**Background**

We supply handling units to machine builders, who fit them into their own assembly and packing cells. They ask for a ceiling-hung SCARA robot arm that leaves the table under it free. It bolts to a steel beam, runs from our existing controller, and has to be serviced where it hangs.

**Goals**

- Reach 600 mm, payload 6 kg, tool inertia up to 0.1 kg m².
- Swing: shoulder at least 120° each way, elbow 125° each way. Vertical stroke at least 180 mm.
- Speed: shoulder 400°/s, elbow 600°/s, vertical 900 mm/s, tool rotation 1,500°/s.
- Press down with 100 N. Return to a point within ±0.05 mm in plan.
- The load must not sink when power fails, yet a fitter must be able to move it by hand with the drives dead.
- Axis positions survive power-off and routine service.
- Fifteen signal cores and three air lines (6, 6 and 4 mm) reach the outer arm.

**Constraints**

- Beam: four M8 threads on 152 x 170 mm, with two 6 mm dowels on the long sides' middles.
- Tool end at most 620 mm under the beam's face at the top of the stroke; nothing may rise above that face.
- Tool shank 20 h7. Supply through one size 10B, 42-pole connector from 200 V servo drives.
- Mass at most 28 kg, for a two-person lift. Dry indoor use, IP20.
- 400 robots a year. Production cost at most €4,500 without the controller.
- We are a turning and milling shop that buys in its raw parts. Tooling may cost €80,000 in all, and two fitters must build eight robots a week.

The designer's answer:

**What 6 kg at 600 mm asks of the joints**

The payload has 6 × 0.6² = 2.2 kg m² about the shoulder. Link and arm add about 2.5, an estimate. Reaching 400°/s (7 rad/s) in 0.4 s takes 4.7 × 7 / 0.4 = 82 N m. About the elbow I count 0.95 kg m², so 600°/s in the same time takes 25 N m. The lift holds payload and quill, 6.8 × 9.81 = 67 N. Pressing down with 100 N asks at most 100 N of it, since the weight helps. A 0.1 kg m² tool needs 6.5 N m to reach 1,500°/s in 0.4 s.

**Fitting an arm under a beam without losing height**

| Question | Chosen | Alternative at the brief's limits | Why it loses |
|---|---|---|---|
| Where the outer arm goes | Upright on the link, beside the column | Wholly under the link, so that it can pass beneath: 273 mm of base and link + 483 mm of quill for a 180 mm stroke = 756 mm | Limit is 620 mm |
| Reducer | Strain wave, 80 to 1 at the shoulder, 50 to 1 at the elbow | Planetary with 3 arcmin play: 600 mm × tan 0.05° = 0.5 mm | Five times the allowed band of 0.1 mm |
| Lift and tool rotation | One hollow shaft with screw and spline grooves | Separate screw, spline shaft and carriage | Each extra kilogram at the nose adds 0.36 kg m² at the shoulder |
| Main structure | Sand castings | Link from a solid block: 420 × 128 × 56 mm, 8.1 kg | More than half becomes chips; the cost aim speaks against it |

Two equal 300 mm links give the reach. The mounting face lies 536 mm above the link's underside. At its upper stop the quill's top reaches 488 mm, 48 mm under the beam.

The price of this layout is that the arm can fold into the base. When both joints fold the same way, the controller holds the elbow to 124° at a shoulder angle of 90°, and to 97° at 133°.

The column stands 112 mm behind the shoulder axis, which leaves that axis free for the hose's swivel. At 133° the hose's fitting, 44 mm across at its mouth, passes the column by about 15 mm: 112 × sin 47° − 45 − 22.

**Shoulder and elbow**

Both joints use the same 400 W motor, so there is one type to buy and stock.

| Axis | Needed | Available |
|---|---|---|
| Shoulder | 82 N m; 156 N m against the elbow's throw | Reducer 82 rated, 178 peak; motor 1.27 × 80 = 102 N m continuous |
| Elbow | 25 N m; 130 × (400 / 600)² = 58 N m against the shoulder's throw | Reducer 25 rated, 56 peak; same motor |
| Lift | 67 N holding, 100 N pressing | 0.64 N m × 1.5 × 2π / 0.02 m = 300 N, 250 after losses |
| Tool rotation | 6.5 N m | 0.32 × 12 = 3.8 N m, 3.4 after losses; 10 peak |

With 6 kg and a square elbow, 600°/s at the elbow throws an estimated 130 N m on the shoulder; a fifth more for the estimate makes 156 N m. The plain reducer of this size, with 50 to 1 and 98 N m peak, would hold the elbow to 600 × √(98 / 130) = 520°/s. So the shoulder has the high-torque set with 80 to 1. At 400°/s its motor turns at 66.7 × 80 = 5,333 rpm; the reducer's grease allows 5,600 rpm, which is 420°/s.

The reducers are the limit at both joints, so the controller caps motor current, at the shoulder to 156 N m. At 720°/s the elbow motor turns at 120 × 50 = 6,000 rpm, its top speed.

One crossed roller bearing per joint takes thrust and tilting together: 60 x 90 x 13 at the shoulder, 50 x 80 x 13 at the elbow. The worst tilting comes from the lift's 750 N peak thrust and the arm's own weight: about 500 N m at the shoulder, 240 N m at the elbow. The bearing makers' ratings must confirm this.

Sixteen M4 screws on a 58 mm circle hold the link to the shoulder. Peak torque puts 156 / 0.029 = 5.4 kN on the joint. Friction gives about 16 × 4 kN × 0.15 = 9.6 kN.

The link's underside is ribbed. Four spokes and two struts tie its shoulder boss to the walls and the first cross rib. I estimate 19 MPa there with 6 kg at full reach, and up to 130 MPa at peak thrust, still to be tested. As cast, A356 would yield at that, so the castings need T6, with about 165 MPa; the model names no temper yet. The controller must also keep the stress from repeated thrust under the fatigue strength, about 60 MPa.

**A quill with two nuts and two brakes**

The screw nut sits on a cast stand that bridges the tool-rotation belt. The spline nut sits in the arm frame. Two dowels hold one over the other. Lead is 20 mm, and belts of 24 to 36 and 20 to 48 teeth drive the nuts, the second behind a 5 to 1 gearhead.

A brake on the lift motor alone isn't enough. With the screw nut held, 67 N still turns the quill with 67 × 0.02 / 2π = 0.21 N m, and it could screw itself down. So both motors have brakes. The lift's 1.3 N m holds 1.3 × 1.5 × 2π / 0.02 = 610 N, the other's 0.32 × 12 = 3.8 N m. A two-pole button on the arm releases both from a 24 V line that the stop circuit doesn't cut. The controller's 24 V dies with the mains, so each robot comes with a buffered supply for the controller's cabinet, whose 24 V, 1.2 Ah battery backs that line. The brakes draw 0.6 A, so half the charge lasts an hour. Once released, the load can sink, so a warning beside the button must tell the fitter to hold it first; the model has none yet.

**Lines across two turning joints**

The motor shafts fill the reducers' bores, so the lines go overhead. A hose with a 28 mm bore swivels on the shoulder axis and on the elbow axis. The harness is clamped in the base and in the arm's gland, so its twist reaches no contact. In the arm its motor, brake and encoder lines end in two differently keyed plugs. A lithium cell keeps the encoders' turn counts, and a small board has two cell sockets, so the new cell goes in before the old one comes out. Unplugging the arm cuts its three encoders off from that cell, so a second one sits on the harness bracket under their socket, on the encoders' side of the plug. It is changed while the plug is in.

**Pieces and processes at 400 a year**

| Pieces | Material | Process and what it asks |
|---|---|---|
| Hanger, conduit housing, base, link, arm frame, lift stand | A356 | Sand cast, then hardened to T6: 1° draft, 4 to 5 mm main walls, stock on machined faces |
| Bearing housings, gear cases, shoulder motor plate, nut pulleys, shroud | 6061-T6 | Turned, then drilled or milled |
| Stop block | 6061-T6 | Milled |
| Output hubs, clamp rings, washers, spacers, collars | C45 | Turned; the hubs' seal lands hardened and ground |
| Other motor plates, brackets, anchor, panels | DC01 | Laser cut, bent where needed; no tooling |
| Link cover | 5052 | Laser cut |
| Arm cover, cap, rim | PC-ABS | Moulded, main walls of 2 to 3 mm |
| Battery board | FR4 | Etched and placed |

The tooling limit goes into three moulds and six sets of patterns. Die-casting dies for the structure wouldn't fit beside them. Motors, reducers, bearings, seals, ball screw spline, gearhead, belts, motor pulleys, hose and connectors are bought.

**Building and opening it**

1. Both gear units are closed on the bench, the wave generator last, on its motor.
2. The arm gets its elbow unit, spline nut, drives, quill, screw nut and cover.
3. At the beam, the hanger goes up first, then housing, base, link and arm.
4. The harness follows, and the rear connector plate closes the base.

For service, the arm is swung out from under the beam and the quill is lowered to the end of its stroke. The tower's cap is unscrewed from above with a short screwdriver and taken off. The user panel is then unscrewed, unplugged and swung aside with its hose, and the cover lifts away. To clear the harness brackets it rises 166 mm. With the cap on, its top would stand about 15 mm above the beam's face; without it, the top stays 536 − 367 − 166 = 3 mm below. The cell in the arm keeps the positions of the three axes driven from there.

**Check against the brief**

| Target | Verdict |
|---|---|
| Reach, payload | 600 mm met; 6 kg centred on the quill is within the drives' peaks at the speeds below, structure to be tested |
| Tool inertia | Met: 6.5 of 10 N m peak |
| Shoulder swing, stroke | Met: 133° each way, 200 mm |
| Elbow swing | 142° alone; missed when both fold the same way beyond about 88° of shoulder: 105° at 120°. Clearing it takes a new base, so the buyer is asked whether any cell needs that corner |
| Shoulder and elbow speed | 420 and 720°/s with light loads. With 6 kg and a square elbow, the elbow's 600°/s is met: it throws an estimated 130 N m on the shoulder, which has 156. The shoulder's 400°/s is just missed: the elbow's 56 N m peak allows an estimated 600 × √(56 / 130) = 394°/s. The elbow needs a high-torque reducer too, then to be tested |
| Vertical speed, tool rotation | Met: 1,100 mm/s, 2,000°/s, at 4,950 and 4,000 of the motors' 6,000 rpm |
| Pressing 100 N | Met: 250 N rated |
| ±0.05 mm | To be tested |
| Holding, hand release | Met: two brakes hold without power, and a battery in the controller's cabinet feeds the release button when the mains fail |
| Kept positions | Met for power-off (1.2 Ah / 0.2 mA = 6,000 h on a fresh cell), a cell change and unplugging the arm: a cell sits on each side of the encoders' plug |
| Signal and air lines | Met: 15 cores, tubes of 6, 6 and 4 mm |
| Beam, shank, connector | Met: M8 on 152 x 170 mm with both dowels; 20 h7; one 10B, 40 of its 42 poles used |
| Height | Met: tool end 554 mm under the beam, nothing above its face; in service the cap comes off first, and the cover stays 3 mm under that face |
| Mass | 22 kg planned; the pieces sum to about 24 kg, so to be weighed |
| IP20 | To be tested; the gap round the quill is 12 mm |
| Cost, tooling | Not costed, so quotes must be set against €4,500 and €80,000 before release; castings, laser-cut plates and the shared motor serve them |
| Eight a week | To be tested |

One more weakness can't stay. The rubber stops take about 12 J at the shoulder and 10 J at the elbow. A run-away at the motors' 6,000 rpm carries about ½ × 4.7 × 7.85² = 145 J at the shoulder and 75 J at the elbow. The drives must brake first. In a run-away they may not, so new stops must take all of it and the motor's push, sized and tested together with base, link and arm frame. The model below has neither these stops, nor the elbow's high-torque reducer, nor a base that clears the folded arm. It can't be released without the stops and the reducer, nor without that base unless the buyer answers that no cell needs the corner.

design.py (build123d, millimetres) builds the pieces and their assembly, and ends with product, the parts list, where each made piece names the folder of its shop programs. Its other words: bodies: what moves as one, the first standing still; joins: how the copies of a body hold; joints: a tree, each at 0 in the pose drawn; stops: copies that meet at the end of a range; loops: pins that close a linkage; couples: gears, screws, belts and cables; cables: drawn only; order: each copy with the way it comes from, and how far; show: about six seconds of the product at work; stands: false if it is held, hung or bolted down; mounted: what a wall, door or bench holds; carries: the load of its use; yearly: how many are made in a year; spec: the ratings, loads, sizes and flows of such a product; drives: what moves each axis; tools: tool points with their payload; unit: two parts of one bought reducer or screw. Part 1 of 4:

FILE: design.py
"""Ceiling-hung SCARA robot: four axes, 600 mm reach, 6 kg payload."""

import functools
import math
from typing import NamedTuple

from build123d import *


# Heights count from the underside of the inner link. Base, link and arm each have
# their own joint axis at x = y = 0, and point along -y.

# ---- Axes
LINK_LENGTH = 300
ARM_LENGTH = 300
QUILL_Y = -ARM_LENGTH
J1_POSE, J2_POSE, J4_POSE = -38, 36, 90  # from the zero marks
J1_RANGE, J2_RANGE, J4_RANGE = 133, 142, 360  # each way
FOLD_LIMIT = ((50, J2_RANGE), (90, 124), (J1_RANGE, 97))  # (J1, the most J2) when both fold the same way, in straight lines between
OVERTRAVEL = 3  # degrees or mm from the end of a working range to its stop
STROKE, TOP_STOP = 200, 10  # the quill's working stroke, and its way from this pose up to the stop
BOTTOM_STOP = TOP_STOP - STROKE - 2 * OVERTRAVEL
J1_RATIO, J2_RATIO, GEARHEAD_RATIO, LEAD = 80, 50, 5, 20

# ---- Common sizes
DRAFT, POCKET_DRAFT = 1, 1.5
STOCK, SEAT_STOCK = 2, 1.5  # on the castings, to machine off faces and screw seats
BREAKOUT = 1.5  # a cut runs so far past the cast face in which it ends
CAST_FILLET, FOOT_FILLET, CAST_EDGE = 3, 2.5, 1.5
EDGE = 0.4  # broken edges of turned pieces
PLAY = 0.03  # taken off a pilot, whose fit is H7/g6
SHEET = 2
PITCH = {3: 0.5, 4: 0.7, 5: 0.8, 8: 1.25, 10: 1.5}  # ISO 261 coarse
CLEAR = {3: 3.4, 4: 4.5, 5: 5.5, 8: 9}  # ISO 273 medium
HEAD = {3: 5.5, 4: 7, 5: 8.5, 8: 13, 10: 16}  # ISO 4762
KEY_AF = {3: 2.5, 4: 3, 5: 4, 8: 6, 10: 8}
BUTTON_HEAD = {3: (5.7, 2), 4: (7.6, 2.5)}  # ISO 7380: head, key
COUNTERBORE = 7.5  # for M4
NUT = {3: (5.5, 2.4, 4), 4: (7, 3.2, 5)}  # ISO 4032 and ISO 10511: across flats, height, height with insert
WASHER = {4: (4.3, 9, 0.8), 8: (8.4, 16, 1.6)}  # ISO 7089
CLINCH = {5: (6.4, 8.7)}  # press nuts: hole, outside
STANDOFF_HOLE, STANDOFF = {3: 4.2, 4: 7.1}, 8  # press-in standoffs: hole, length
DOWEL, DOWEL_LENGTH, SHORT_DOWEL, DOWEL_FIT = 6, 20, 16, 0.02
LEAD_IN, UNIT_GAP = 0.5, 0.6  # chamfer of a pilot bore; room round a gear unit
THREAD = {3: 8, 4: 10, 5: 12, 8: 18, 10: 18}  # depth of blind threads in the castings
MARK, MARK_DEPTH, J2_MARK_ANGLE = 3, 8, -10  # notches that line up in pairs when a joint is at zero

# ---- Hanger
CEILING = 536
PAD_WIDTH, PAD_FRONT, PAD_REAR, PAD_THICK = 168, -20, 184, 15
FORK_WIDTH, FORK_END = 82, 58
STRIP_WIDTH, STRIP_INSET, STRIP_Z = 17, 7, 513
STRIP_PAD, STRIP_PAD_AT, STRIP_PAD_HEIGHT = (14, 36), (62, 96), 5
CEILING_BOLTS = [(x, y) for x in (-76, 76) for y in (-3, 167)]
CEILING_DOWELS = [(x, 82) for x in (-76, 76)]
PAD_RIM, PAD_FLOOR = 6, 6  # round and under the pocket in its top
COLUMN_Y, COLUMN_R, COLUMN_BLEND = 112, 46, 6
COLUMN_BORE, COLUMN_FOOT, COLUMN_CORE = 82, 17, 34
COLUMN_SPIGOT, SPIGOT_HEIGHT, COLUMN_PCD = 48, 3, 62
COLUMN_DOWEL, COLUMN_DOWEL_OUT = (0, COLUMN_Y - 34), 8  # clocks the housing on the column's spigot

# ---- Conduit housing
HOUSING_TOP, HOUSING_FLANGE = 400, 15
WEDGE = (39, -26, 63, 158)  # nose radius, its centre, half width at the rear, rear face
TURRET = (32, -23, 52, 150)
LEDGE = ((-70, 326), (46, HOUSING_TOP))  # (y, z) of the slanted ledge's ends
HOUSING_WALL, HOUSING_ROOF = 4, 9.5
ROOF_SEAT, SPIGOT_FLOOR = HOUSING_TOP - HOUSING_ROOF + SEAT_STOCK, HOUSING_TOP - SPIGOT_HEIGHT - 1
SPOT_FACE = 15  # under M8 heads
CONDUIT, CONDUIT_Z, CONDUIT_BORE = 34, 440, 26
ELBOW_MOUTH, ELBOW_BEND = -72, 28
CONDUIT_BEND, CONDUIT_RISE, CONDUIT_SOCKET = 86, 15, 18
CORRUGATION = (5, 3, 30, 28)  # pitch, width of a rib, root and bore of the conduit
FITTING_THREAD, FITTING_PITCH, FITTING_AF = 32, 1.5, 42  # M32 x 1.5

# ---- Base
BASE_TOP, BASE_FLANGE, BASE_BOTTOM, BOX_BOTTOM = 273, 14, 58, 70
BASE_R, BARREL_R, BASE_REAR = 67, 63, 153  # under the flange
FLANGE_HALF, FLANGE_FRONT, FLANGE_REAR, FLANGE_CORNER = 87, -22, 159, 8
FLANGE_NOSE = (40, -52)
SWOOSH = ((40, BOX_BOTTOM), (-80, 220))  # (y, z) of the slanted step's ends
VENT_WIDTH, VENT_HEIGHT = 58, 5
BASE_BOLTS = [(x, y) for x in (-76, 76) for y in (-10, 140)]
BASE_DOWELS = [(x, 65) for x in (-76, 76)]
SCALLOP, SCALLOP_X = 63, 98.5  # machined seats under the bolt heads
BASE_WALL, BASE_REAR_WALL = 4, 12
PLATE_Y, PLATE_Z, PLATE_SIZE = 148, 164, (112, 160)  # connector plate
PLATE_WINDOW, PLATE_SEAT = (88, 140, 6), 248
PLATE_SCREWS = [(x, y) for x in (-50, 50) for y in (-68, 0, 68)]
J1_STOP_R, J1_STOP_SEAT, J1_STOP_BOSS, J2_STOP_R = 98, 67.5, 18, 66
BUMPER_SCREW, J1_BUMPER, J2_BUMPER, BUMPER_GRIP = 10, 32, 28, 0.5  # a urethane sleeve, stretched over the head of a cap screw
BASE_MARK = (BARREL_R - 3.5, 0)

# ---- Harness anchor in the base
ANCHOR_Z, ANCHOR_Y, ANCHOR_FOOT, ANCHOR_CORNER = 268.5, 84, (32, 80, 24), 5  # its seat; its tab's rear face; its foot's ends in x, and width
ANCHOR_TAB, ANCHOR_DROP = 26, 53  # width and depth
ANCHOR_MIDDLE = ANCHOR_Y + SHEET + ANCHOR_FOOT[2] / 2
ANCHOR_SCREWS, ANCHOR_THREAD = [(73, ANCHOR_MIDDLE + y) for y in (-6, 6)], 7.5
ANCHOR_POCKET = (26, ANCHOR_FOOT[2] + 2, 5.5, ANCHOR_FOOT[1] - 12, ANCHOR_MIDDLE)  # width, length, corner, middle
CLAMP_AT, HARNESS_CLAMP = (39, 224), (22, 2.3, 20, 12)  # (x, z) of its screw; bundle, wall, reach, width

# ---- Inner link
LINK_TOP, LINK_R1, LINK_R2 = 56, 64, 56
LINK_WALL, LINK_DECK, RIB, RIB_Z = 4, 5, 3.5, 3
CROSS_RIBS = (-98, -143, -190, -250)
RIB_BOSS, RIB_BOSS_X = 11, 34
HUB_Z, HUB_SEAT = 52, 27  # faces of the output hubs and of their screws
HUB_BOSS, HUB_BLEND, SPOKE, STRUT_ANGLE = 84, 5, 6, 57  # under the J1 hub
HUB_WEB, FIXTURE_HOLE = (40.5, 46.5), 6.6  # a sunk web across each hub boss, where the link is screwed to its fixture
FIXTURE_HOLES = [(x, y) for x in (-10, 10) for y in (0, -LINK_LENGTH)]
BUMPER_BOSS = (22, 24, 26)  # width, length, depth
ELBOW_RING = (62, 70)
LINK_COVER_Z, LINK_COVER_END, LINK_COVER_THICK, LINK_COVER_GAP = 4.5, -94, 1.5, 0.4
LINK_COVER_SCREWS = [(x * way, y) for x, y in ((38, 38), (53, -82)) for way in (-1, 1)]

# ---- Arm frame
FRAME_BOTTOM, FRAME_TOP = 82, 130
NOSE_R, TAIL_R, FLANK_START = 69, 56, -200
FLANK_R = (FLANK_START ** 2 / (NOSE_R - TAIL_R) + NOSE_R + TAIL_R) / 2
FRAME_WALL, FRAME_FLOOR, POST_TOP, PAD_CORNER = 5, 4.5, 118, 5.5
ACCESSORY_PADS, ACCESSORY_SPAN = [(way * x, y) for way in (-1, 1) for x, y in ((54, -247), (52, -113))], 26
ACCESSORY_HOLES = [(x, y + way * ACCESSORY_SPAN / 2) for x, y in ACCESSORY_PADS for way in (-1, 1)]
BLOCK_SIZE, BLOCK_Y, BLOCK_SCREWS = (20, 24, 26), -65, (-5.5, 5.5)
BLOCK_HOLES, BLOCK_CORNER, BLOCK_SEAT, BLOCK_COUNTERBORE = [(0, BLOCK_Y + y) for y in BLOCK_SCREWS], 3.5, 8, 9
BLOCK_KEY, BLOCK_BOSS, BLOCK_BOSS_TOP = 3, 30, 97.5  # the block is let so deep into a slot, whose flanks take the blow
BLOCK_SLOT = (BLOCK_SIZE[0] + 0.05, BLOCK_SIZE[1] + 9, BLOCK_CORNER, 0, BLOCK_Y + 4)  # width, length, corner, middle
BLOCK_Z = FRAME_BOTTOM + BLOCK_KEY - BLOCK_SIZE[2]
SHORT_THREAD = 8
NUT_BOSS, NUT_BOSS_TOP, NUT_WAY = 80, 99, 52
EARTH_POST, EARTH_Z, EARTH_PAD = (0, -48), 106.5, (30, 18, PAD_CORNER, 5, -48)

# ---- Cover, cap and rim
COVER_TOP, COVER_CHAMFER, COVER_BLEND, COVER_INSET, COVER_WALL = 296, 9, 8, 10.5, 2.5
TOWER = (54, QUILL_Y - 4, 46, QUILL_Y + 18)  # front radius and centre, rear radius and centre
CREASE_X, CREASE = 46, ((QUILL_Y - 28, 120), (QUILL_Y - 25, 214), (QUILL_Y + 4, 300))
CREASE_KNEE, CREASE_CORNER = 40, 26
CAP_SEAT, CAP_SEAT_TILT = 351, 15  # height at the quill, slope; without its cap the cover lifts off below the beam's face
CAP_TOP, CAP_TOP_TILT = 375, 12
CAP_BAND, CAP_BEVEL, CAP_WALL = 6, 42, 2.5
CAP_HOLE = 44  # passes the upper collar with its screw's head
TOWER_DECK = 330
CAP_POSTS = ((-25, QUILL_Y - 25, 354), (25, QUILL_Y - 25, 354), (0, QUILL_Y + 36, 364))
RIM_SKIN, RIM_SKIRT, RIM_OVER = 3, 2, 1
COVER_SCREW_INSET = 5
COVER_HOLE = 4.8  # ISO 273 coarse, in both mouldings

# ---- User panel and harness brackets
PANEL_Z = COVER_TOP + 0.3  # the panel stands on four steel standoffs, just clear of the cover
PANEL_INSET, PANEL_FRONT, PANEL_LAP = 27, -154, 3  # it laps the cover's window by this all round
GLAND_HEIGHT = 38
GLAND_SEAT = PANEL_Z + SHEET + GLAND_HEIGHT - CONDUIT_SOCKET
LAMP_AT, BUTTON_AT, PANEL_DSUB_AT = (0, -43), (0, -108), (0, -138)
PANEL_UNIONS = [(-10, -68), (10, -68), (0, -83)]
BRACKET_Y, BRACKET_X, BRACKET_SPAN = -72, 35, 76
BRACKET_POST_X, BRACKET_FOOT_X, BRACKET_FOOT_SPAN = 23, 45, 16
BRACKET_TOP, BRACKET_FOOT = (15, 92), (50, 30)  # x of the flange's edge, its width
BRACKET_WINDOW = (16, 56, 182)  # width, height, its middle
BRACKET_FORK = (58, 22, 5)  # width, depth and corner of the gap through which fingers reach the plug
ARM_PLUG, ARM_PLUG_Z, ARM_PLUG_SPAN = (11, 45, 22, 12), 222, 52  # depth, width, the socket's height and the plug's over it; its underside; its screws
ARM_KEY, ENCODER_KEY = 11, -11  # from a plug's middle to its key: neither plug enters the other's socket
PANEL_SCREWS = [(x, BRACKET_Y + y * BRACKET_SPAN / 2) for x in (-BRACKET_POST_X, BRACKET_POST_X) for y in (-1, 1)]
BRACKET_SCREWS = [(x, BRACKET_Y + y * BRACKET_FOOT_SPAN / 2) for x in (-BRACKET_FOOT_X, BRACKET_FOOT_X) for y in (-1, 1)]
UNION_THREAD, LAMP_THREAD, BUTTON_THREAD = 12, 22, 12
DSUB_BODY, DSUB_CUTOUT, DSUB_SPAN = (27.5, 10.7), (29, 11.6), 33.3  # D-sub DA-15, IEC 60807-3, mounted from the front
DSUB_HOLES = [(way * DSUB_SPAN / 2, 0) for way in (-1, 1)]
JACK_POST, UNC_4_40 = (5, 4.8, 8), 2.85  # its screw lock: across flats, height, stud; the plug's thread

# ---- On the connector plate
INLET_AT, INLET_CUTOUT, INLET_HOLES = (18, 20), (35, 60), (32, 83)  # heavy-duty housing, size 10B
PLATE_DSUB_AT = (-26, 46)
PLATE_UNIONS = [(-26, y) for y in (12, -6, -24)]
PLATE_EARTH, CELL_AT, CLIP_SCREW = (-8, -30), (25, -54), (25, -40)
BOARD_AT, BOARD_SIZE, BOARD_THICK = (-16, -52), (52, 32), 1.6
BOARD_HOLES = [(x, y) for x in (-22, 22) for y in (-12, 12)]
CELL_PLUGS, ENCODER_PLUGS = [(x, 9) for x in (-10, 10)], [(x, -9) for x in (-12, -4, 4, 12)]
CELL, CELL_LENGTH = 14.5, 25  # IEC ER14250
CLIP_LEGS = 2.4

# ---- Quill
QUILL, QUILL_BORE, QUILL_TIP, QUILL_TOP = 20, 14, -25, 478  # tool end 20 h7
QUILL_FLAT, GROOVE = (10, 12, 1), 1.5  # the flat's start, length and depth; ball groove radius
COLLAR, COLLAR_HEIGHT, COLLAR_SLIT, COLLAR_SCREW_X, COLLAR_SEAT = 36, 14, 1.5, 13.5, 6
COLLAR_SET_ANGLE, COLLAR_SET_SCREW = -110, 8
COLLAR_LOW, COLLAR_HIGH, COLLAR_EDGE, CUSHION, CUSHION_BORE = 8, 461, 0.6, 4, 19.5
SHROUD_BOTTOM, SHROUD_R, SHROUD_FLARE, SHROUD_COVE = 33, 31, 42, 18
SHROUD_SCREW, SHROUD_SCREW_Z, SHROUD_SCREW_ANGLES = 3, 52, (-90, 30)
SHROUD_MARK = (0, -SHROUD_R)  # the quill's flat faces it when J4 is at zero

# ---- Belt drives: HTD 5M
BELT_PITCH, BELT_BACK, BELT_LAND = 5, 1.17, 0.57
BELT_TOOTH = ((0.55, 2), (1.25, 1.45), (1.5, 0.65), (1.6, 0.25), (1.95, 0))
GAP_R, TOOTH_DEPTH, FLANK_ANGLE, TIP_R = 1.55, 2.2, 6, 0.45  # a pulley's gap: round bottom, flared flanks, rounded tips
PULLEY_FLANGE, PULLEY_HUB, PULLEY_WEB = 1.5, 8, 7.5
PULLEY_SCREW_ANGLES, PULLEY_SCREW_Z, SUN_SCREW_Z = (180, 270), -PULLEY_FLANGE - PULLEY_HUB / 2, 39
PLATE_THICK, SLOT_TRAVEL, JACK_GAP = 3, 4, 4
TAB_DEPTH, JACK_DROP, JACK_LENGTH = 18, 12, 16  # tension tab and its jack screw, under the plate


class Belt(NamedTuple):
    teeth: int
    width: float
    large: int  # teeth of the nut pulley
    small: int  # teeth of the motor pulley
    z: float  # lower edge of the pulleys' teeth
    face: float
    dish: float  # in the nut pulley's top: diameter, floor
    floor: float


class Nut(NamedTuple):
    """A nut of the ball screw spline, turning in its own flanged bearing."""
    body: float
    body_length: float
    flange: float
    flange_thick: float
    pcd: float
    ring: float
    ring_below: float  # from the flange's underside
    ring_above: float
    ring_pcd: float
    z: float  # the flange's underside


class Servo(NamedTuple):
    side: float
    corner: float  # across the cut corners
    flange: float
    pilot: float
    pilot_height: float
    pcd: float
    screw: int
    shaft: float
    shaft_length: float
    stator: float
    brake: float
    encoder: float


class Gear(NamedTuple):
    """A strain wave set with its bearing and housings."""
    spline: float  # circular spline: outside, width, bolt circle, screw
    spline_width: float
    spline_pcd: float
    screw: int
    pitch_d: float
    depth: float  # from the circular spline to the flexspline's output face
    boss: float  # flexspline boss: outside, bore, bolt circle
    boss_bore: float
    boss_pcd: float
    generator: float  # length of the wave generator's hub
    bore: float  # crossed roller bearing
    race: float
    hub: float  # output hub: seal diameter, bolt circle, screws
    hub_pcd: float
    hub_screws: int
    clamp_pcd: float  # of the ring that clamps the bearing on the hub
    housing: float  # housings: outside, bolt circle, pilot in the casting
    pcd: float
    case: float
    mouth: float  # the gear case's opening, which passes the wave generator


J3_BELT = Belt(78, 15, 36, 24, 250, 17, 42, COLLAR_HIGH - CUSHION + BOTTOM_STOP)
J4_BELT = Belt(112, 10, 48, 20, 103, 12, 62, 106.5)
DECK, DECK_THICK = 232, 8  # top of the lift stand
SCREW_NUT = Nut(48, 21, 64, 6, 56, 39, 31, 17, 32, DECK)
SPLINE_NUT = Nut(56, 35, 72, 7, 64, 43.5, 46, 17, 34, FRAME_BOTTOM)
SERVO_400 = Servo(60, 80, 7, 50, 3, 70, 5, 14, 30, 69, 0, 22)
SERVO_200 = SERVO_400._replace(stator=51, brake=37)
SERVO_100 = Servo(40, 54, 5, 30, 2.5, 46, 4, 8, 25, 48, 34, 20)
GEARHEAD, GEARHEAD_LENGTH, GEARHEAD_PILOT, GEARHEAD_SHAFT, GEARHEAD_REACH = 42, 48, 30, 10, 27.5
MOTOR_KEY, GEARHEAD_KEY, KEY_START = (5, 10), (3, 12), 0.5  # DIN 6885: width, length
J1 = Gear(85, 10, 75, 4, 63.5, 21.8, 40, 20, 30, 15.2, 60, 90, 70, 58, 16, 52, 110, 100, 92, 62)  # size 25
J2 = Gear(70, 7.5, 62, 3, 50.8, 21.3, 32, 16, 24, 12.2, 50, 80, 60, 48, 12, 42, 100, 90, 82, SERVO_400.pilot)  # size 20

# Heights in a gear unit, from the face of its output hub
UNIT_BOTTOM, SEAL_Z, SEAL_WIDTH, SEAL_DEPTH = 6, 8, 8, 7.5
BEARING_Z, BEARING_WIDTH = 17, 13
BEARING_TOP = BEARING_Z + BEARING_WIDTH
CLAMP_GAP = 0.1  # each seat is so much shallower than its bearing ring, so that the ring is pressed
UNIT_SPLIT, UNIT_SEAT, MOTOR_Z = 34, 42, 89.5
UNIT_SCREW_Z, RING_WASHER = 10.5, 3
MOTOR_PLATE, MOTOR_PLATE_THICK, MOTOR_PLATE_SPIGOT = 86, 10, 4  # J1's wave generator is wider than the motor's pilot, and comes out with this plate
SPACER = 16.5  # narrower than the shaft's shoulder, so that it can't touch the motor's case
CLAMP_RING, CLAMP_SEAT, CLAMP_COUNTERBORE, CLAMP_SCREWS = 5.8, 2.6, 6, 12
BOSS_Z, SHIM, HUB_POCKET, SPACER_EDGE = 37, 0.1, 20, 0.2
HUB_THREAD, CLAMP_THREAD, SPLINE_THREAD, MOTOR_THREAD, BOSS_THREAD = 11.5, 7, 11.5, 11, 2.25  # depths; the last in screw diameters
FLEXSPLINE_Z = BOSS_Z + SHIM
O_RING, O_RING_DEPTH, O_RING_WIDTH = 1.5, 1.15, 2
SEAT_Z, SEAT_THICK = HUB_Z + UNIT_SEAT, 14  # where a gear unit bears on its casting

# Lift stand and motor plates
STAND_HALF, STAND_WALL, STAND_FOOT, STAND_FOOT_X, STAND_SEAT = 42, 4.5, 6, 53, 5
STAND_DOWEL_STEP = 10  # behind each front screw
J3_PLATE, J3_SLOT = (86, 36), (37, 18)  # width, length ahead of the motor; slots
J4_PLATE, J4_SLOT = (68, 28), (28, 14)
J3_JACKS, J4_JACKS = (-28, 28), (0,)


def pitch_radius(teeth):
    return teeth * BELT_PITCH / (2 * math.pi)


def centres(belt):
    """Distance between the two pulleys on which the belt is taut."""
    large, small, span = pitch_radius(belt.large), pitch_radius(belt.small), 100
    for _ in range(20):
        lean = math.asin((large - small) / span)
        span += (belt.teeth * BELT_PITCH - 2 * span * math.cos(lean) - math.pi * (large + small) - 2 * lean * (large - small)) / 2
    return span


def polar(r, angle, x=0, y=0):
    return x + r * math.cos(math.radians(angle)), y + r * math.sin(math.radians(angle))


def ring(pcd, count, start=0, y=0):
    return [polar(pcd / 2, start + k * 360 / count, 0, y) for k in range(count)]


def slope(angle):
    return math.tan(math.radians(angle))


def half_width(y):
    """Of the outer arm, whose flanks curve in toward the elbow."""
    return NOSE_R - FLANK_R + math.sqrt(FLANK_R ** 2 - max(y - FLANK_START, 0) ** 2)


def unit_screws(gear, mounting):
    """Of the twelve screws round a gear unit, every third closes it and the others mount it."""
    return [at for k, at in enumerate(ring(gear.pcd, 12)) if bool(k % 3) == mounting]


def spline_z(gear):
    return FLEXSPLINE_Z + gear.depth


def case_top(gear):
    return MOTOR_Z - MOTOR_PLATE_THICK * (gear is J1)


def boss_top(gear):
    return FLEXSPLINE_Z + round(0.084 * gear.pitch_d, 1)


J3_Y, J4_Y = QUILL_Y + centres(J3_BELT), QUILL_Y + centres(J4_BELT)
STAND_REAR, J4_RIB = round(J3_Y + 39), round(J4_Y + 25)
STAND_FEET = [(x, y) for x in (-STAND_FOOT_X, STAND_FOOT_X) for y in (QUILL_Y + 4, STAND_REAR - 16)]
STAND_DOWELS = [(x, y + STAND_DOWEL_STEP) for x, y in STAND_FEET[::2]]  # they hold the screw nut's seat over the spline nut's
STAND_PADS = [(x, y + extra / 2, extra) for (x, y), extra in zip(STAND_FEET, (STAND_DOWEL_STEP, 0) * 2)]  # middle, and the length that a dowel adds
MOTOR_PLATE_SCREWS = [polar(J1.spline_pcd / 2, angle) for angle in (15, 165, 195, 345)]
STAND_WINDOW = (64, 68, 6, 0, STAND_REAR - 40)  # width, length, corner, middle
J3_SLOTS = [(x * J3_SLOT[0], J3_Y + y * J3_SLOT[1]) for x in (-1, 1) for y in (-1, 1)]
J4_SLOTS = [(x * J4_SLOT[0], J4_Y + y * J4_SLOT[1]) for x in (-1, 1) for y in (-1, 1)]
J1_STOP_ANGLE = J1_RANGE + OVERTRAVEL + 2 * math.degrees(math.asin((J1_BUMPER + HEAD[8]) / 4 / J1_STOP_R))
J2_STOP_ANGLE = J2_RANGE + OVERTRAVEL + math.degrees(math.asin((J2_BUMPER + BLOCK_SIZE[0]) / 2 / J2_STOP_R))
J1_STOPS = [polar(J1_STOP_R, -90 + way * J1_STOP_ANGLE) for way in (-1, 1)]
BUMPERS = [(0, -J1_STOP_R), *(polar(J2_STOP_R, -90 + way * J2_STOP_ANGLE, 0, -LINK_LENGTH) for way in (-1, 1))]
LINK_MARKS = [(LINK_R1, 0), polar(LINK_R2, J2_MARK_ANGLE, 0, -LINK_LENGTH)]
NECK_MARK = polar(J2.housing / 2, J2_MARK_ANGLE)
COVER_SCREWS = [(way * x, y) for way in (-1, 1) for x, y in (
    polar(NOSE_R - COVER_SCREW_INSET, -30, 0, QUILL_Y), (half_width(-112) - COVER_SCREW_INSET, -112), polar(TAIL_R - COVER_SCREW_INSET, 45))]
UP = (Align.CENTER, Align.CENTER, Align.MIN)
DOWN = (Align.CENTER, Align.CENTER, Align.MAX)


# ======== Outlines and features that several pieces share

def egg(front_r, front_y, rear_r, rear_y, inset=0):
    """Two circles and their tangents."""
    lean = math.degrees(math.asin((front_r - rear_r) / (rear_y - front_y)))
    a, b = polar(front_r - inset, lean, 0, front_y), polar(rear_r - inset, lean, 0, rear_y)
    with BuildSketch() as outline:
        with BuildLine():
            Line(a, b)
            ThreePointArc(b, (0, rear_y + rear_r - inset), (-b[0], b[1]))
            Line((-b[0], b[1]), (-a[0], a[1]))
            ThreePointArc((-a[0], a[1]), (0, front_y - front_r + inset), a)
        make_face()
    return outline.sketch


def wedge(nose_r, nose_y, half, rear, corner=6):
    """A round nose, straight flanks and a square rear."""
    lean = math.asin((nose_r - corner) / math.hypot(half - corner, rear - corner - nose_y)) - math.atan2(half - corner, rear - corner - nose_y)
    a = polar(nose_r, math.degrees(lean), 0, nose_y)
    x = a[0] - (rear - a[1]) * math.tan(lean)
    with BuildSketch() as outline:
        with BuildLine():
            Polyline(a, (x, rear), (-x, rear), (-a[0], a[1]))
            ThreePointArc((-a[0], a[1]), (0, nose_y - nose_r), a)
        make_face()
        fillet(outline.vertices().group_by(Axis.Y)[-1], corner)
    return outline.sketch


def arm_outline(inset=0):
    """Plan of the outer arm: round nose, straight sides, and flanks that curve in to the tail."""
    half = NOSE_R - inset
    x, y = polar(TAIL_R - inset, math.degrees(math.atan2(-FLANK_START, FLANK_R - NOSE_R)))
    with BuildSketch() as outline:
        with BuildLine():
            for way in (-1, 1):
                Line((way * half, QUILL_Y), (way * half, FLANK_START))
                RadiusArc((way * half, FLANK_START), (way * x, y), -way * (FLANK_R - inset))
            ThreePointArc((x, y), (0, TAIL_R - inset), (-x, y))
            ThreePointArc((half, QUILL_Y), (0, QUILL_Y - half), (-half, QUILL_Y))
        make_face()
    return outline.sketch


def flange_outline():
    x, y = FLANGE_NOSE
    with BuildSketch() as outline:
        Polygon((FLANGE_HALF, FLANGE_FRONT), (FLANGE_HALF, FLANGE_REAR), (-FLANGE_HALF, FLANGE_REAR), (-FLANGE_HALF, FLANGE_FRONT), (-x, y), (x, y), align=None)
        fillet([v for v in outline.vertices() if v.Y > y], FLANGE_CORNER)
        Circle(BASE_R + 0.5)
    return outline.sketch


def panel(width, length, corner, x=0, y=0):
    with BuildSketch() as outline:
        with Locations((x, y)):
            RectangleRounded(width, length, corner)
    return outline.sketch


def disc(d, x=0, y=0):
    with BuildSketch() as outline:
        with Locations((x, y)):
            Circle(d / 2)
    return outline.sketch


def wall_boss(x, y, toward, d=13, reach=7):
    """A round boss, tied to the wall that lies at this angle."""
    with BuildSketch() as outline:
        with Locations(Location((x, y, 0), (0, 0, toward))):
            Circle(d / 2)
            Rectangle(reach, d, align=(Align.MIN, Align.CENTER))
    return outline.sketch


def drafted(outline, start, end, angle=DRAFT):
    """The outline at height start, narrowing by the angle on its way up or down to end."""
    solids = []
    for face in outline.faces():
        with BuildPart() as body:
            extrude(face if face.normal_at().Z > 0 else -face, amount=abs(end - start), taper=angle)
        solid = body.solid()
        solids.append(solid if solid.center().Z * (end - start) > 0 else solid.mirror(Plane.XY))
    return Part([solid.translate((0, 0, start)) for solid in solids])


def rounded_end(solid, end, radius=CAST_FILLET):
    """Rounds the edges of the lowest (0) or highest (-1) face."""
    with BuildPart() as body:
        add(solid)
        fillet(body.faces().sort_by(Axis.Z)[end].edges(), radius)
    return body.part


def footed(solid, end, within, radius=FOOT_FILLET):
    """Blends the lowest (0) or highest (-1) end into the flat that it stands on, as far as the solid named within reaches."""
    z = solid.faces().sort_by(Axis.Z)[end].center().Z
    with BuildPart() as body:
        add(solid)
        with Locations((0, 0, z)):
            Box(LINK_LENGTH, 2 * LINK_LENGTH, 1, align=UP if end else DOWN)
        fillet([e for wire in body.faces().filter_by(lambda f: abs(f.center().Z - z) < 1e-4)[0].inner_wires() for e in wire.edges()], radius)
        add(within, mode=Mode.INTERSECT)
    return body.part


def blend_in(body, solid, low, high, radius=FOOT_FILLET):
    """Adds the solid to a body, with a fillet where the two meet between these heights."""
    add(solid)
    fillet([e for e in body.edges(Select.NEW) if low < e.center().Z < high], radius)


def across(*corners, reach=120):
    """A prism through the whole width, from its (y, z) corners."""
    with BuildPart() as prism:
        with BuildSketch(Plane.YZ):
            Polygon(*corners, align=None)
        extrude(amount=reach, both=True)
    return prism.part


def level(z, keep):
    """Faces the piece off at this height."""
    split(bisect_by=Plane.XY.offset(z), keep=keep)


def holes(places, d, start, end):
    """Round holes along z, from one height to another."""
    with Locations(*[(x, y, min(start, end)) for x, y in places]):
        Cylinder(d / 2, abs(end - start), align=UP, mode=Mode.SUBTRACT)


def tap_depths(d, depth):
    """Depth of the drill's full diameter under a blind thread, and the height of its point."""
    return depth + 2 * PITCH[d], (d - PITCH[d]) / 2 / slope(59)


def tapped(places, d, start, end):
    """Blind threads along z, each with its drilled run-out."""
    way, core = math.copysign(1, end - start), (d - PITCH[d]) / 2
    deep, point = tap_depths(d, abs(end - start))
    hole = turned([(0, start), (d / 2, start), (d / 2, end), (core, end), (core, start + way * deep), (0, start + way * (deep + point))], 0)
    with Locations(*places):
        add(hole, mode=Mode.SUBTRACT)


def reamed(places, d, start, end):
    """Blind dowel holes down from a face, each with its drilled run-out."""
    core = round(d - 0.2, 1) / 2
    hole = turned([(0, start), (d / 2, start), (d / 2, end), (core, end), (core, end - 1), (0, end - 1 - core / slope(59))], 0)
    with Locations(*places):
        add(hole, mode=Mode.SUBTRACT)


def broken(profile, edge=EDGE):
    """A profile of (r, z) with its outer corners chamfered; a third number is that corner's own chamfer."""
    points = [Vector(*p[:2]) for p in profile]
    turning = sum(a.cross(b).Z for a, b in zip(points, points[1:] + points[:1]))
    out = []
    for k, at in enumerate(points):
        back, on = (points[k - 1] - at).normalized(), (points[(k + 1) % len(points)] - at).normalized()
        outer = on.cross(back).Z * math.copysign(1, turning) > 0.9 and at.X > 0
        size = profile[k][2] if len(profile[k]) > 2 else edge * outer
        out += [at + back * size, at + on * size] if size else [at]
    return [(p.X, p.Y) for p in out]


def turned(profile, edge=EDGE):
    with BuildPart() as body:
        with BuildSketch(Plane.XZ):
            Polygon(*broken(profile, edge), align=None)
        revolve(axis=Axis.Z)
    return body.part


def radial(angle, r, z):
    """A place whose z axis points outward."""
    return Rot(0, 0, angle) * Pos(r, 0, z) * Rot(0, 90, 0)


def tube(bore, outside, start, end):
    return [(bore / 2, start), (outside / 2, start), (outside / 2, end), (bore / 2, end)]


def hexagon(af, start, end, mode=Mode.ADD):
    with BuildSketch() as outline:
        RegularPolygon(af / 2, 6, major_radius=False, rotation=30)
    extrude(Pos(0, 0, start) * outline.sketch, amount=end - start, mode=mode)


def unit_seat(gear, mouth):
    """Pocket, pilot bore and eight threads that take a gear unit from below."""
    holes([(0, 0)], gear.housing + UNIT_GAP, mouth, SEAT_Z)
    add(turned([(0, SEAT_Z), (gear.case / 2 + LEAD_IN, SEAT_Z), (gear.case / 2, SEAT_Z + LEAD_IN), (gear.case / 2, SEAT_Z + SEAT_THICK), (0, SEAT_Z + SEAT_THICK)], 0), mode=Mode.SUBTRACT)
    holes(unit_screws(gear, True), 4, SEAT_Z, SEAT_Z + SEAT_THICK)



@functools.cache
def hanger_body():
    under = CEILING - PAD_THICK
    with BuildSketch() as pad:
        add(panel(PAD_WIDTH + 1, PAD_REAR - PAD_FRONT, 3, y=(PAD_REAR + PAD_FRONT) / 2))
        add(panel(FORK_WIDTH, 2 * (FORK_END - PAD_FRONT), 5, y=PAD_FRONT), mode=Mode.SUBTRACT)
        fillet([v for v in pad.vertices() if abs(v.X) < FORK_WIDTH / 2 + 1 and v.Y < PAD_FRONT + 1], 3)
    with BuildPart() as hanger:
        add(drafted(pad.sketch, CEILING + STOCK, under))
        add(drafted(disc(2 * COLUMN_R, y=COLUMN_Y), under, HOUSING_TOP - SPIGOT_HEIGHT - STOCK))
        fillet([e for e in hanger.edges().filter_by(GeomType.CIRCLE) if abs(e.radius - COLUMN_R) < 0.01], COLUMN_BLEND)
        for way in (-1, 1):
            strip = panel(STRIP_WIDTH, PAD_REAR - PAD_FRONT - 2 * STRIP_INSET, 3, way * (PAD_WIDTH - STRIP_WIDTH - 0.6) / 2, (PAD_REAR + PAD_FRONT) / 2)
            add(footed(drafted(strip, under, STRIP_Z - STOCK), -1, drafted(pad.sketch, CEILING + STOCK, STRIP_Z - STOCK)))
            add(drafted(panel(*STRIP_PAD, 3, way * STRIP_PAD_AT[0], STRIP_PAD_AT[1]), under, under - STRIP_PAD_HEIGHT))
    return hanger.part


def hanger_pocket():
    """Cored out of the ceiling face"""
    with BuildSketch() as pocket:
        add(panel(PAD_WIDTH - 2 * STRIP_WIDTH - 2, PAD_REAR - PAD_FRONT - 2 * PAD_RIM, 5, y=(PAD_REAR + PAD_FRONT) / 2))
        with Locations((0, PAD_FRONT)):
            SlotCenterToCenter(2 * (COLUMN_Y - PAD_FRONT), FORK_WIDTH + 2 * PAD_RIM, rotation=90, mode=Mode.SUBTRACT)
        fillet([v for v in pocket.vertices() if abs(v.X) < FORK_WIDTH / 2 + PAD_RIM + 1 and v.Y < FORK_END], 5)
    return rounded_end(drafted(pocket.sketch, CEILING + STOCK, CEILING - PAD_THICK + PAD_FLOOR, 3), 0)


def hanger_room():
    """The cored inside of the column"""
    foot, r = HOUSING_TOP + COLUMN_FOOT, COLUMN_BORE / 2
    low, high = HOUSING_TOP - SPIGOT_HEIGHT - STOCK, CEILING + STOCK
    return turned([(0, low), (COLUMN_CORE / 2 - 0.5, low), (COLUMN_CORE / 2, foot), (r - 2, foot, 3), (r, high), (0, high)], 0).translate((0, COLUMN_Y, 0))


def make_hanger():
    with BuildPart() as hanger:
        add(hanger_body())
        add([hanger_room(), hanger_pocket()], mode=Mode.SUBTRACT)
        level(CEILING, Keep.BOTTOM)
        level(HOUSING_TOP - SPIGOT_HEIGHT, Keep.TOP)
        with Locations((0, COLUMN_Y)):
            add(turned(tube(COLUMN_SPIGOT - PLAY, 4 * COLUMN_R, HOUSING_TOP - 10, HOUSING_TOP), 0), mode=Mode.SUBTRACT)
        with Locations(*[(x, y, STRIP_Z) for x, y in CEILING_DOWELS]):
            Box(2 * STRIP_WIDTH, PAD_REAR - PAD_FRONT, 2 * STOCK, align=DOWN, mode=Mode.SUBTRACT)
        holes(CEILING_BOLTS, CLEAR[8], STRIP_Z, CEILING)
        holes(CEILING_DOWELS, DOWEL, STRIP_Z, CEILING)
        holes(ring(COLUMN_PCD, 6, y=COLUMN_Y), 8, HOUSING_TOP, HOUSING_TOP + COLUMN_FOOT + 1)
        holes([COLUMN_DOWEL], DOWEL - DOWEL_FIT, HOUSING_TOP, HOUSING_TOP + COLUMN_FOOT + 1)
    return hanger.part


@functools.cache
def housing_body():
    flange_top, top = BASE_TOP + HOUSING_FLANGE, HOUSING_TOP + STOCK
    (y0, z0), (y1, z1) = LEDGE
    over = (y1 + STOCK * (y1 - y0) / (z1 - z0), top)
    with BuildPart() as housing:
        add(footed(drafted(wedge(*WEDGE), flange_top, top), 0, drafted(flange_outline(), BASE_TOP - STOCK, top)))
        add(across((y0, z0), over, (over[0], top + 1), (y0, top + 1)), mode=Mode.SUBTRACT)
        blend_in(housing, drafted(wedge(*TURRET), flange_top, top), z0, HOUSING_TOP)
        add(drafted(flange_outline(), BASE_TOP - STOCK, flange_top))
    return housing.part


def housing_room():
    """The cored inside, open toward the base"""
    (y0, z0), (y1, z1) = LEDGE
    wide, narrow = [wedge(r - HOUSING_WALL, y, half - HOUSING_WALL, rear - HOUSING_WALL, 7) for r, y, half, rear in (WEDGE, TURRET)]
    with BuildPart() as room:
        add(rounded_end(drafted(wide, BASE_TOP - STOCK, HOUSING_TOP - HOUSING_ROOF), -1))
        add(across((y0, z0 - 6), (y1, z1 - 6), (y0, z1)), mode=Mode.SUBTRACT)
        add(rounded_end(drafted(narrow, BASE_TOP - STOCK, HOUSING_TOP - HOUSING_ROOF), -1))
    return room.part


def make_conduit_housing():
    with BuildPart() as housing:
        add(housing_body())
        add(housing_room(), mode=Mode.SUBTRACT)
        level(HOUSING_TOP, Keep.BOTTOM)
        level(BASE_TOP, Keep.TOP)
        holes([(0, 0)], FITTING_THREAD, ROOF_SEAT - 2, HOUSING_TOP)
        with Locations((0, COLUMN_Y)):  # pocket for the column's spigot
            r, low = COLUMN_SPIGOT / 2, SPIGOT_FLOOR
            add(turned([(0, low), (r, low), (r, HOUSING_TOP - LEAD_IN), (r + LEAD_IN, HOUSING_TOP), (0, HOUSING_TOP)], 0), mode=Mode.SUBTRACT)
        holes(ring(COLUMN_PCD, 6, y=COLUMN_Y), CLEAR[8], ROOF_SEAT, HOUSING_TOP)
        holes(ring(COLUMN_PCD, 6, y=COLUMN_Y), SPOT_FACE, ROOF_SEAT - 2, ROOF_SEAT)
        holes([COLUMN_DOWEL], DOWEL + DOWEL_FIT, ROOF_SEAT - 2, HOUSING_TOP)
        holes(BASE_BOLTS, 8, BASE_TOP, BASE_TOP + HOUSING_FLANGE)
        holes(BASE_DOWELS, DOWEL - DOWEL_FIT, BASE_TOP, BASE_TOP + HOUSING_FLANGE)
    return housing.part


@functools.cache
def base_body():
    under = BASE_TOP - BASE_FLANGE - SEAT_STOCK
    (y0, z0), (y1, z1) = SWOOSH
    with BuildPart() as base:
        box = rounded_end(drafted(wedge(BASE_R, 0, BASE_R, BASE_REAR), under, BOX_BOTTOM), 0, CAST_EDGE)
        add(footed(box, -1, drafted(flange_outline(), BASE_TOP + STOCK, BASE_BOTTOM)))
        add(across((2 * y0 - y1, 2 * z0 - z1), (y1, z1), (y1, 2 * z0 - z1)), mode=Mode.SUBTRACT)
        blend_in(base, drafted(disc(2 * BARREL_R), under, BASE_BOTTOM - STOCK), BASE_BOTTOM, z1, 2)
        add(drafted(flange_outline(), BASE_TOP + STOCK, under))
        add([drafted(disc(J1_STOP_BOSS, x, y), BOX_BOTTOM, J1_STOP_SEAT - SEAT_STOCK, 3) for x, y in J1_STOPS])
    return base.part


def base_room():
    """The cored inside with the bosses of the stop screws"""
    top, r = BASE_TOP + STOCK, BASE_R - BASE_WALL
    (y0, z0), (y1, z1) = SWOOSH
    with BuildPart() as room:
        add(rounded_end(drafted(wedge(r, 0, r, BASE_REAR - BASE_REAR_WALL + 1, 8), top, BOX_BOTTOM + BASE_WALL), 0))
        add(across((y0 + 8, z0), (y1 + 8, z1), (y1, z1), (y1, z0)), mode=Mode.SUBTRACT)
        add(drafted(disc(2 * (BARREL_R - BASE_WALL)), top, SEAT_Z))
        add(drafted(disc(2 * BARREL_R - 2), BOX_BOTTOM, SEAT_Z + SEAT_THICK), mode=Mode.SUBTRACT)
        for x, y in J1_STOPS:
            add(drafted(disc(J1_STOP_BOSS, x, y), BOX_BOTTOM, BOX_BOTTOM + 24), mode=Mode.SUBTRACT)
        holes_r, mouth_r, low = J1.case / 2 - STOCK, J1.housing / 2 - STOCK, BASE_BOTTOM - STOCK
        add(turned([(0, low), (mouth_r + 0.3, low), (mouth_r - 0.6, SEAT_Z - STOCK), (holes_r, SEAT_Z - STOCK), (holes_r - 0.3, SEAT_Z + SEAT_THICK), (0, SEAT_Z + SEAT_THICK)], 0))
    return room.part


def plate_place():
    return Location(Plane((0, PLATE_Y, PLATE_Z), x_dir=(-1, 0, 0), z_dir=(0, 1, 0)))


def make_base():
    under = BASE_TOP - BASE_FLANGE
    with BuildPart() as base:
        add(base_body())
        add(base_room(), mode=Mode.SUBTRACT)
        level(BASE_TOP, Keep.BOTTOM)
        level(BASE_BOTTOM, Keep.TOP)
        unit_seat(J1, BASE_BOTTOM)
        with Locations((0, -BASE_R, BASE_TOP)):  # slot in the front
            Box(VENT_WIDTH, BASE_R, VENT_HEIGHT, align=DOWN, mode=Mode.SUBTRACT)
        holes(BASE_BOLTS, CLEAR[8], under, BASE_TOP)
        holes([(math.copysign(SCALLOP_X, x), y) for x, y in BASE_BOLTS], SCALLOP, under - SEAT_STOCK - FOOT_FILLET, under)
        holes(BASE_DOWELS, DOWEL + DOWEL_FIT, under - STOCK, BASE_TOP)
        holes(J1_STOPS, J1_STOP_BOSS + 2, J1_STOP_SEAT - SEAT_STOCK, J1_STOP_SEAT)
        tapped(J1_STOPS, 8, J1_STOP_SEAT, J1_STOP_SEAT + THREAD[8])
        holes([BASE_MARK], MARK, BASE_BOTTOM, BASE_BOTTOM + MARK_DEPTH)
        extrude(Pos(0, 0, ANCHOR_Z) * panel(*ANCHOR_POCKET), amount=BASE_TOP - ANCHOR_Z, mode=Mode.SUBTRACT)
        tapped(ANCHOR_SCREWS, 4, ANCHOR_Z, ANCHOR_Z - ANCHOR_THREAD)
        with BuildSketch(Plane(plate_place())):  # seat of the connector plate
            with Locations((0, PLATE_SEAT - PLATE_Z)):
                Rectangle(4 * BASE_R, PLATE_SEAT, align=(Align.CENTER, Align.MAX))
        extrude(amount=10, mode=Mode.SUBTRACT)
        with BuildSketch(Plane(plate_place())):
            RectangleRounded(*PLATE_WINDOW)
            with Locations(*PLATE_SCREWS):
                Circle(2)
        extrude(amount=-BASE_REAR_WALL, mode=Mode.SUBTRACT)
    return base.part


def link_outline(inset=0):
    return egg(LINK_R2, -LINK_LENGTH, LINK_R1, 0, inset)


LINK_INSET = LINK_WALL + (LINK_TOP + STOCK) * slope(DRAFT)
LINK_HUBS = ((J1, 0), (J2, -LINK_LENGTH))


def hub_spider(deck, end):
    """The boss that carries the arm on the J1 hub, blended into the deck, with four spokes and two struts out to the walls"""
    with BuildSketch() as spider:
        add(panel(SPOKE, LINK_R1 - CROSS_RIBS[0], 1, y=(LINK_R1 + CROSS_RIBS[0]) / 2))
        Rectangle(2 * LINK_R1, SPOKE)
        for angle in (-STRUT_ANGLE, STRUT_ANGLE - 180):
            Rectangle(2 * LINK_R1, SPOKE, rotation=angle, align=(Align.MIN, Align.CENTER))
        Circle(HUB_BOSS / 2)
        fillet(spider.vertices().filter_by(lambda v: abs(math.hypot(v.X, v.Y) - HUB_BOSS / 2) < 0.01 and sharp(spider.sketch, v)), HUB_BLEND)
        add(link_outline(LINK_WALL / 2), mode=Mode.INTERSECT)
        with Locations((0, CROSS_RIBS[0])):
            Rectangle(4 * LINK_R1, LINK_R1, align=(Align.CENTER, Align.MAX), mode=Mode.SUBTRACT)
    with BuildPart() as boss:
        add(drafted(spider.sketch, deck, end, POCKET_DRAFT))
        add(footed(drafted(disc(HUB_BOSS + 0.4), deck, end + HUB_BLEND, 3), -1, drafted(disc(2 * LINK_R1), deck, end), HUB_BLEND))
    return boss.part


@functools.cache
def link_body():
    deck, stock_z = LINK_TOP - LINK_DECK, HUB_SEAT - SEAT_STOCK
    with BuildSketch() as cells:
        add(link_outline(LINK_INSET))
        with Locations(*[(0, y) for y in CROSS_RIBS]):
            Rectangle(4 * LINK_R1, RIB, mode=Mode.SUBTRACT)
        with Locations((0, (CROSS_RIBS[0] - LINK_LENGTH) / 2)):
            Rectangle(RIB, LINK_LENGTH + CROSS_RIBS[0], mode=Mode.SUBTRACT)
        with Locations((0, -LINK_LENGTH)):
            Circle(ELBOW_RING[1] / 2, mode=Mode.SUBTRACT)
            with PolarLocations(LINK_R2 * 0.8, 3, start_angle=-150, angular_range=180):
                Rectangle(LINK_R2 * 0.8, RIB, mode=Mode.SUBTRACT)
            with PolarLocations(LINK_R2 * 0.8, 2, start_angle=30, angular_range=240):
                Rectangle(LINK_R2 * 0.8, RIB, mode=Mode.SUBTRACT)
        fillet(cells.vertices().filter_by(lambda v: v.Y < CROSS_RIBS[0] + RIB and abs(v.X) > 0.1 and sharp(cells.sketch, v)), 4)
    with BuildPart() as link:
        add(rounded_end(drafted(link_outline(), LINK_TOP + STOCK, 0), 0, CAST_EDGE))
        add([rounded_end(cell, -1, 2.5) for cell in drafted(cells.sketch, 0, deck, POCKET_DRAFT).solids()], mode=Mode.SUBTRACT)
        add(drafted(disc(ELBOW_RING[0], y=-LINK_LENGTH), 0, stock_z, POCKET_DRAFT), mode=Mode.SUBTRACT)
        add(drafted(link_outline(LINK_INSET - 0.1), 0, RIB_Z, POCKET_DRAFT), mode=Mode.SUBTRACT)
        add(hub_spider(deck, stock_z))
        for outlines, end in (([disc(RIB_BOSS + 2, x, y) for y in CROSS_RIBS for x in (-RIB_BOSS_X, RIB_BOSS_X)], RIB_Z - 1),
                              ([wall_boss(x, y, math.degrees(math.atan2(max(y, 0), x))) for x, y in LINK_COVER_SCREWS], LINK_COVER_Z - SEAT_STOCK),
                              ([panel(BUMPER_BOSS[0] + 2 * abs(x), BUMPER_BOSS[1], 6, 0, y - 2) for x, y in BUMPERS[:2]], LINK_TOP - BUMPER_BOSS[2])):
            add([drafted(outline, deck, end, POCKET_DRAFT) for outline in outlines])
        add([rounded_end(drafted(disc(gear.hub_pcd - 12, y=y), stock_z, HUB_WEB[0], 3), -1, 2) for gear, y in LINK_HUBS], mode=Mode.SUBTRACT)
    return link.part


def hub_recesses():
    """Cored out of the top, down to the webs"""
    return [rounded_end(drafted(disc(gear.hub_pcd - 12, y=y), LINK_TOP + STOCK, HUB_WEB[1], 3), 0, 2) for gear, y in LINK_HUBS]


def sharp(outline, vertex):
    """Whether two edges of an outline meet at an angle there."""
    at = Vector(vertex)
    ways = [edge.tangent_at(end) for edge in outline.edges() for end in (0, 1) if (edge.position_at(end) - at).length < 1e-4]
    return len(ways) == 2 and abs(ways[0].dot(ways[1])) < 0.99


def make_inner_link():
    with BuildPart() as link:
        add(link_body())
        add(hub_recesses(), mode=Mode.SUBTRACT)
        level(LINK_TOP, Keep.BOTTOM)
        for gear, y in LINK_HUBS:
            r = (gear.hub + PLAY) / 2
            with Locations((0, y)):  # pilot of the output hub
                add(turned([(0, HUB_Z), (r, HUB_Z), (r, LINK_TOP - LEAD_IN), (r + LEAD_IN, LINK_TOP), (0, LINK_TOP)], 0), mode=Mode.SUBTRACT)
            holes(ring(gear.hub_pcd, gear.hub_screws, y=y), CLEAR[4], HUB_SEAT, HUB_Z)
            holes(ring(gear.hub_pcd, gear.hub_screws, y=y), COUNTERBORE, HUB_SEAT - 2, HUB_SEAT)
        holes(FIXTURE_HOLES, FIXTURE_HOLE, *HUB_WEB)
        tapped(BUMPERS, BUMPER_SCREW, LINK_TOP, LINK_TOP - THREAD[BUMPER_SCREW])
        holes(LINK_MARKS, MARK, LINK_TOP - MARK_DEPTH, LINK_TOP)
        add(drafted(link_cover_outline(-LINK_COVER_GAP), 0, LINK_COVER_Z, 0), mode=Mode.SUBTRACT)
        tapped(LINK_COVER_SCREWS, 3, LINK_COVER_Z, LINK_COVER_Z + THREAD[3])
    return link.part


def link_cover_outline(inset=0):
    with BuildSketch() as outline:
        add(link_outline(LINK_INSET + 0.2 + inset))
        split(bisect_by=Plane.XZ.offset(-LINK_COVER_END - inset), keep=Keep.BOTTOM)
        fillet(outline.vertices().group_by(Axis.Y)[0], 6 - inset)
    return outline.sketch


def within_frame(outline):
    with BuildSketch() as trimmed:
        add(outline)
        add(arm_outline(FRAME_WALL / 2), mode=Mode.INTERSECT)
    return trimmed.sketch


def wall_post(x, y, inward, length):
    """Reaches from the frame's wall to so far inward of a hole."""
    return within_frame(panel(NOSE_R, length, 5, x + math.copysign(NOSE_R / 2 - inward, x), y))

@functools.cache
def frame_body():
    low, top, floor = FRAME_BOTTOM - STOCK, FRAME_TOP + STOCK, FRAME_BOTTOM + FRAME_FLOOR
    with BuildSketch() as seat:  # of the elbow's gear unit
        Circle(J2.housing / 2 + 6)
        with Locations((0, TAIL_R - 26)):
            Rectangle(2 * NOSE_R, 2 * TAIL_R)
    with BuildPart() as frame:
        add(drafted(arm_outline(), low, top))
        add(rounded_end(drafted(arm_outline(FRAME_WALL), top, floor), 0), mode=Mode.SUBTRACT)
        for outlines, end in (  # seats, ribs and posts
                ([within_frame(seat.sketch)], SEAT_Z + SEAT_THICK), ([disc(NUT_BOSS, y=QUILL_Y), within_frame(panel(2 * NOSE_R, 5, 1, y=STAND_FEET[1][1]))], NUT_BOSS_TOP),
                ([panel(5, 110, 1, y=QUILL_Y + 88), panel(BLOCK_BOSS, BLOCK_SIZE[1] + 10, 4, y=BLOCK_Y)], BLOCK_BOSS_TOP), ([within_frame(panel(2 * NOSE_R, 6, 1, y=J4_RIB - 2.65))], POST_TOP - 7),
                ([wall_post(x, y, 7, 14 + extra) for x, y, extra in STAND_PADS], POST_TOP + STOCK),
                ([panel(11, 12 + 4 * (y > J4_Y), 5, x, y + 2 * (y > J4_Y)) for x, y in J4_SLOTS], POST_TOP + STOCK),
                ([wall_post(way * BRACKET_FOOT_X, BRACKET_Y, 5.5, BRACKET_FOOT[1] - 2) for way in (-1, 1)], POST_TOP + STOCK),
                ([wall_post(x, y, 5, ACCESSORY_SPAN + 11) for x, y in ACCESSORY_PADS], floor + 8)):
            add([drafted(outline, floor - 1, end) for outline in outlines])
        add([drafted(disc(13, *at), floor - 1, top) & drafted(arm_outline(2), low, top) for at in COVER_SCREWS])
        add([drafted(disc(J2.case - 2 * STOCK), SEAT_Z + SEAT_THICK, low), drafted(disc(NUT_WAY - 2 * STOCK, y=QUILL_Y), NUT_BOSS_TOP, low)], mode=Mode.SUBTRACT)
    return frame.part


def make_arm_frame():
    nut = SPLINE_NUT
    with BuildPart() as frame:
        add(frame_body())
        level(FRAME_TOP, Keep.BOTTOM)
        level(FRAME_BOTTOM, Keep.TOP)
        with BuildSketch(Plane.XY.offset(POST_TOP)):  # the posts are faced in one plane
            for x, y, width, length in post_pads():
                add(panel(width, length, PAD_CORNER, x, y))
        extrude(amount=FRAME_TOP - POST_TOP, mode=Mode.SUBTRACT)
        unit_seat(J2, FRAME_BOTTOM)
        holes([(0, QUILL_Y)], nut.flange + PLAY, FRAME_BOTTOM, FRAME_BOTTOM + nut.flange_thick)
        holes([(0, QUILL_Y)], NUT_WAY, FRAME_BOTTOM, NUT_BOSS_TOP)
        holes(ring(nut.pcd, 6, y=QUILL_Y), 4, FRAME_BOTTOM, NUT_BOSS_TOP)
        tapped(STAND_FEET, 5, POST_TOP, POST_TOP - THREAD[5])
        reamed(STAND_DOWELS, DOWEL - DOWEL_FIT, POST_TOP, POST_TOP + STAND_FOOT - SHORT_DOWEL)
        tapped(J4_SLOTS + BRACKET_SCREWS, 4, POST_TOP, POST_TOP - THREAD[4])
        tapped(COVER_SCREWS, 4, FRAME_TOP, FRAME_TOP - THREAD[4])
        extrude(Pos(0, 0, EARTH_Z) * panel(*EARTH_PAD), amount=STOCK, mode=Mode.SUBTRACT)
        tapped([EARTH_POST], 4, EARTH_Z, EARTH_Z - SHORT_THREAD)
        tapped(ACCESSORY_HOLES, 4, FRAME_BOTTOM, FRAME_BOTTOM + SHORT_THREAD)
        extrude(Pos(0, 0, FRAME_BOTTOM) * panel(*BLOCK_SLOT), amount=BLOCK_KEY, mode=Mode.SUBTRACT)
        holes(BLOCK_HOLES, 5, FRAME_BOTTOM, BLOCK_BOSS_TOP)
    return frame.part


def post_pads():
    """Middle, width and length of the fields in which the frame's posts are faced."""
    def at_wall(x, y, length):
        return math.copysign(half_width(y + length / 2) - FRAME_WALL - 0.5 - 12, x), y, 24, length

    return ([at_wall(x, y, 24 + extra) for x, y, extra in STAND_PADS] + [(0, J4_Y, 2 * J4_SLOT[0] + 18, 2 * J4_SLOT[1] + 22)]
            + [at_wall(way, BRACKET_Y, BRACKET_FOOT[1] + 8) for way in (-1, 1)])


STAND_LOW, STAND_UNDER = POST_TOP - STOCK, DECK - DECK_THICK
STAND_BASE = STAND_HALF + (DECK + STOCK - STAND_LOW) * slope(DRAFT)


def stand_outline(inset=0, corner=6):
    return wedge(STAND_BASE - inset, QUILL_Y, STAND_BASE - inset, STAND_REAR + (DECK - JACK_DROP - STAND_LOW) * slope(DRAFT) - inset, corner)


def stand_body():
    """Bridge over the J4 belt that carries the screw nut and the lift motor"""
    with BuildPart() as stand:
        add(drafted(stand_outline(), STAND_LOW, DECK + STOCK))
        for x, y, extra in STAND_PADS:
            add(drafted(panel(19, 20 + 0.6 * extra, 3, math.copysign(STAND_FOOT_X - 2, x), y), STAND_LOW, POST_TOP + STAND_FOOT + STOCK))
    return stand.part


@functools.cache
def stand_room():
    """The cored inside, with windows in the sides, the nose and the rear."""
    (_, front), (_, back) = STAND_FEET[:2]
    low, under = STAND_LOW, STAND_UNDER
    with BuildPart() as room:
        add(rounded_end(drafted(stand_outline(STAND_WALL, 5), low, under), -1))
        for x, y in J3_SLOTS:
            add(drafted(disc(10, x, y), under, under - 8), mode=Mode.SUBTRACT)
        add(across((front + 14, low), (back - 14, low), (back - 26, under - 14), (front + 26, under - 14), reach=STAND_BASE + 2))
        add(across((front - 12, low), (front - 22, under - 10), (front - 52, under - 5), (front - 52, low), reach=STAND_BASE + 2))
        add(drafted(panel(2 * STAND_BASE - 22, 16, 4, y=STAND_REAR), low, DECK - JACK_DROP - 8))
    return room.part
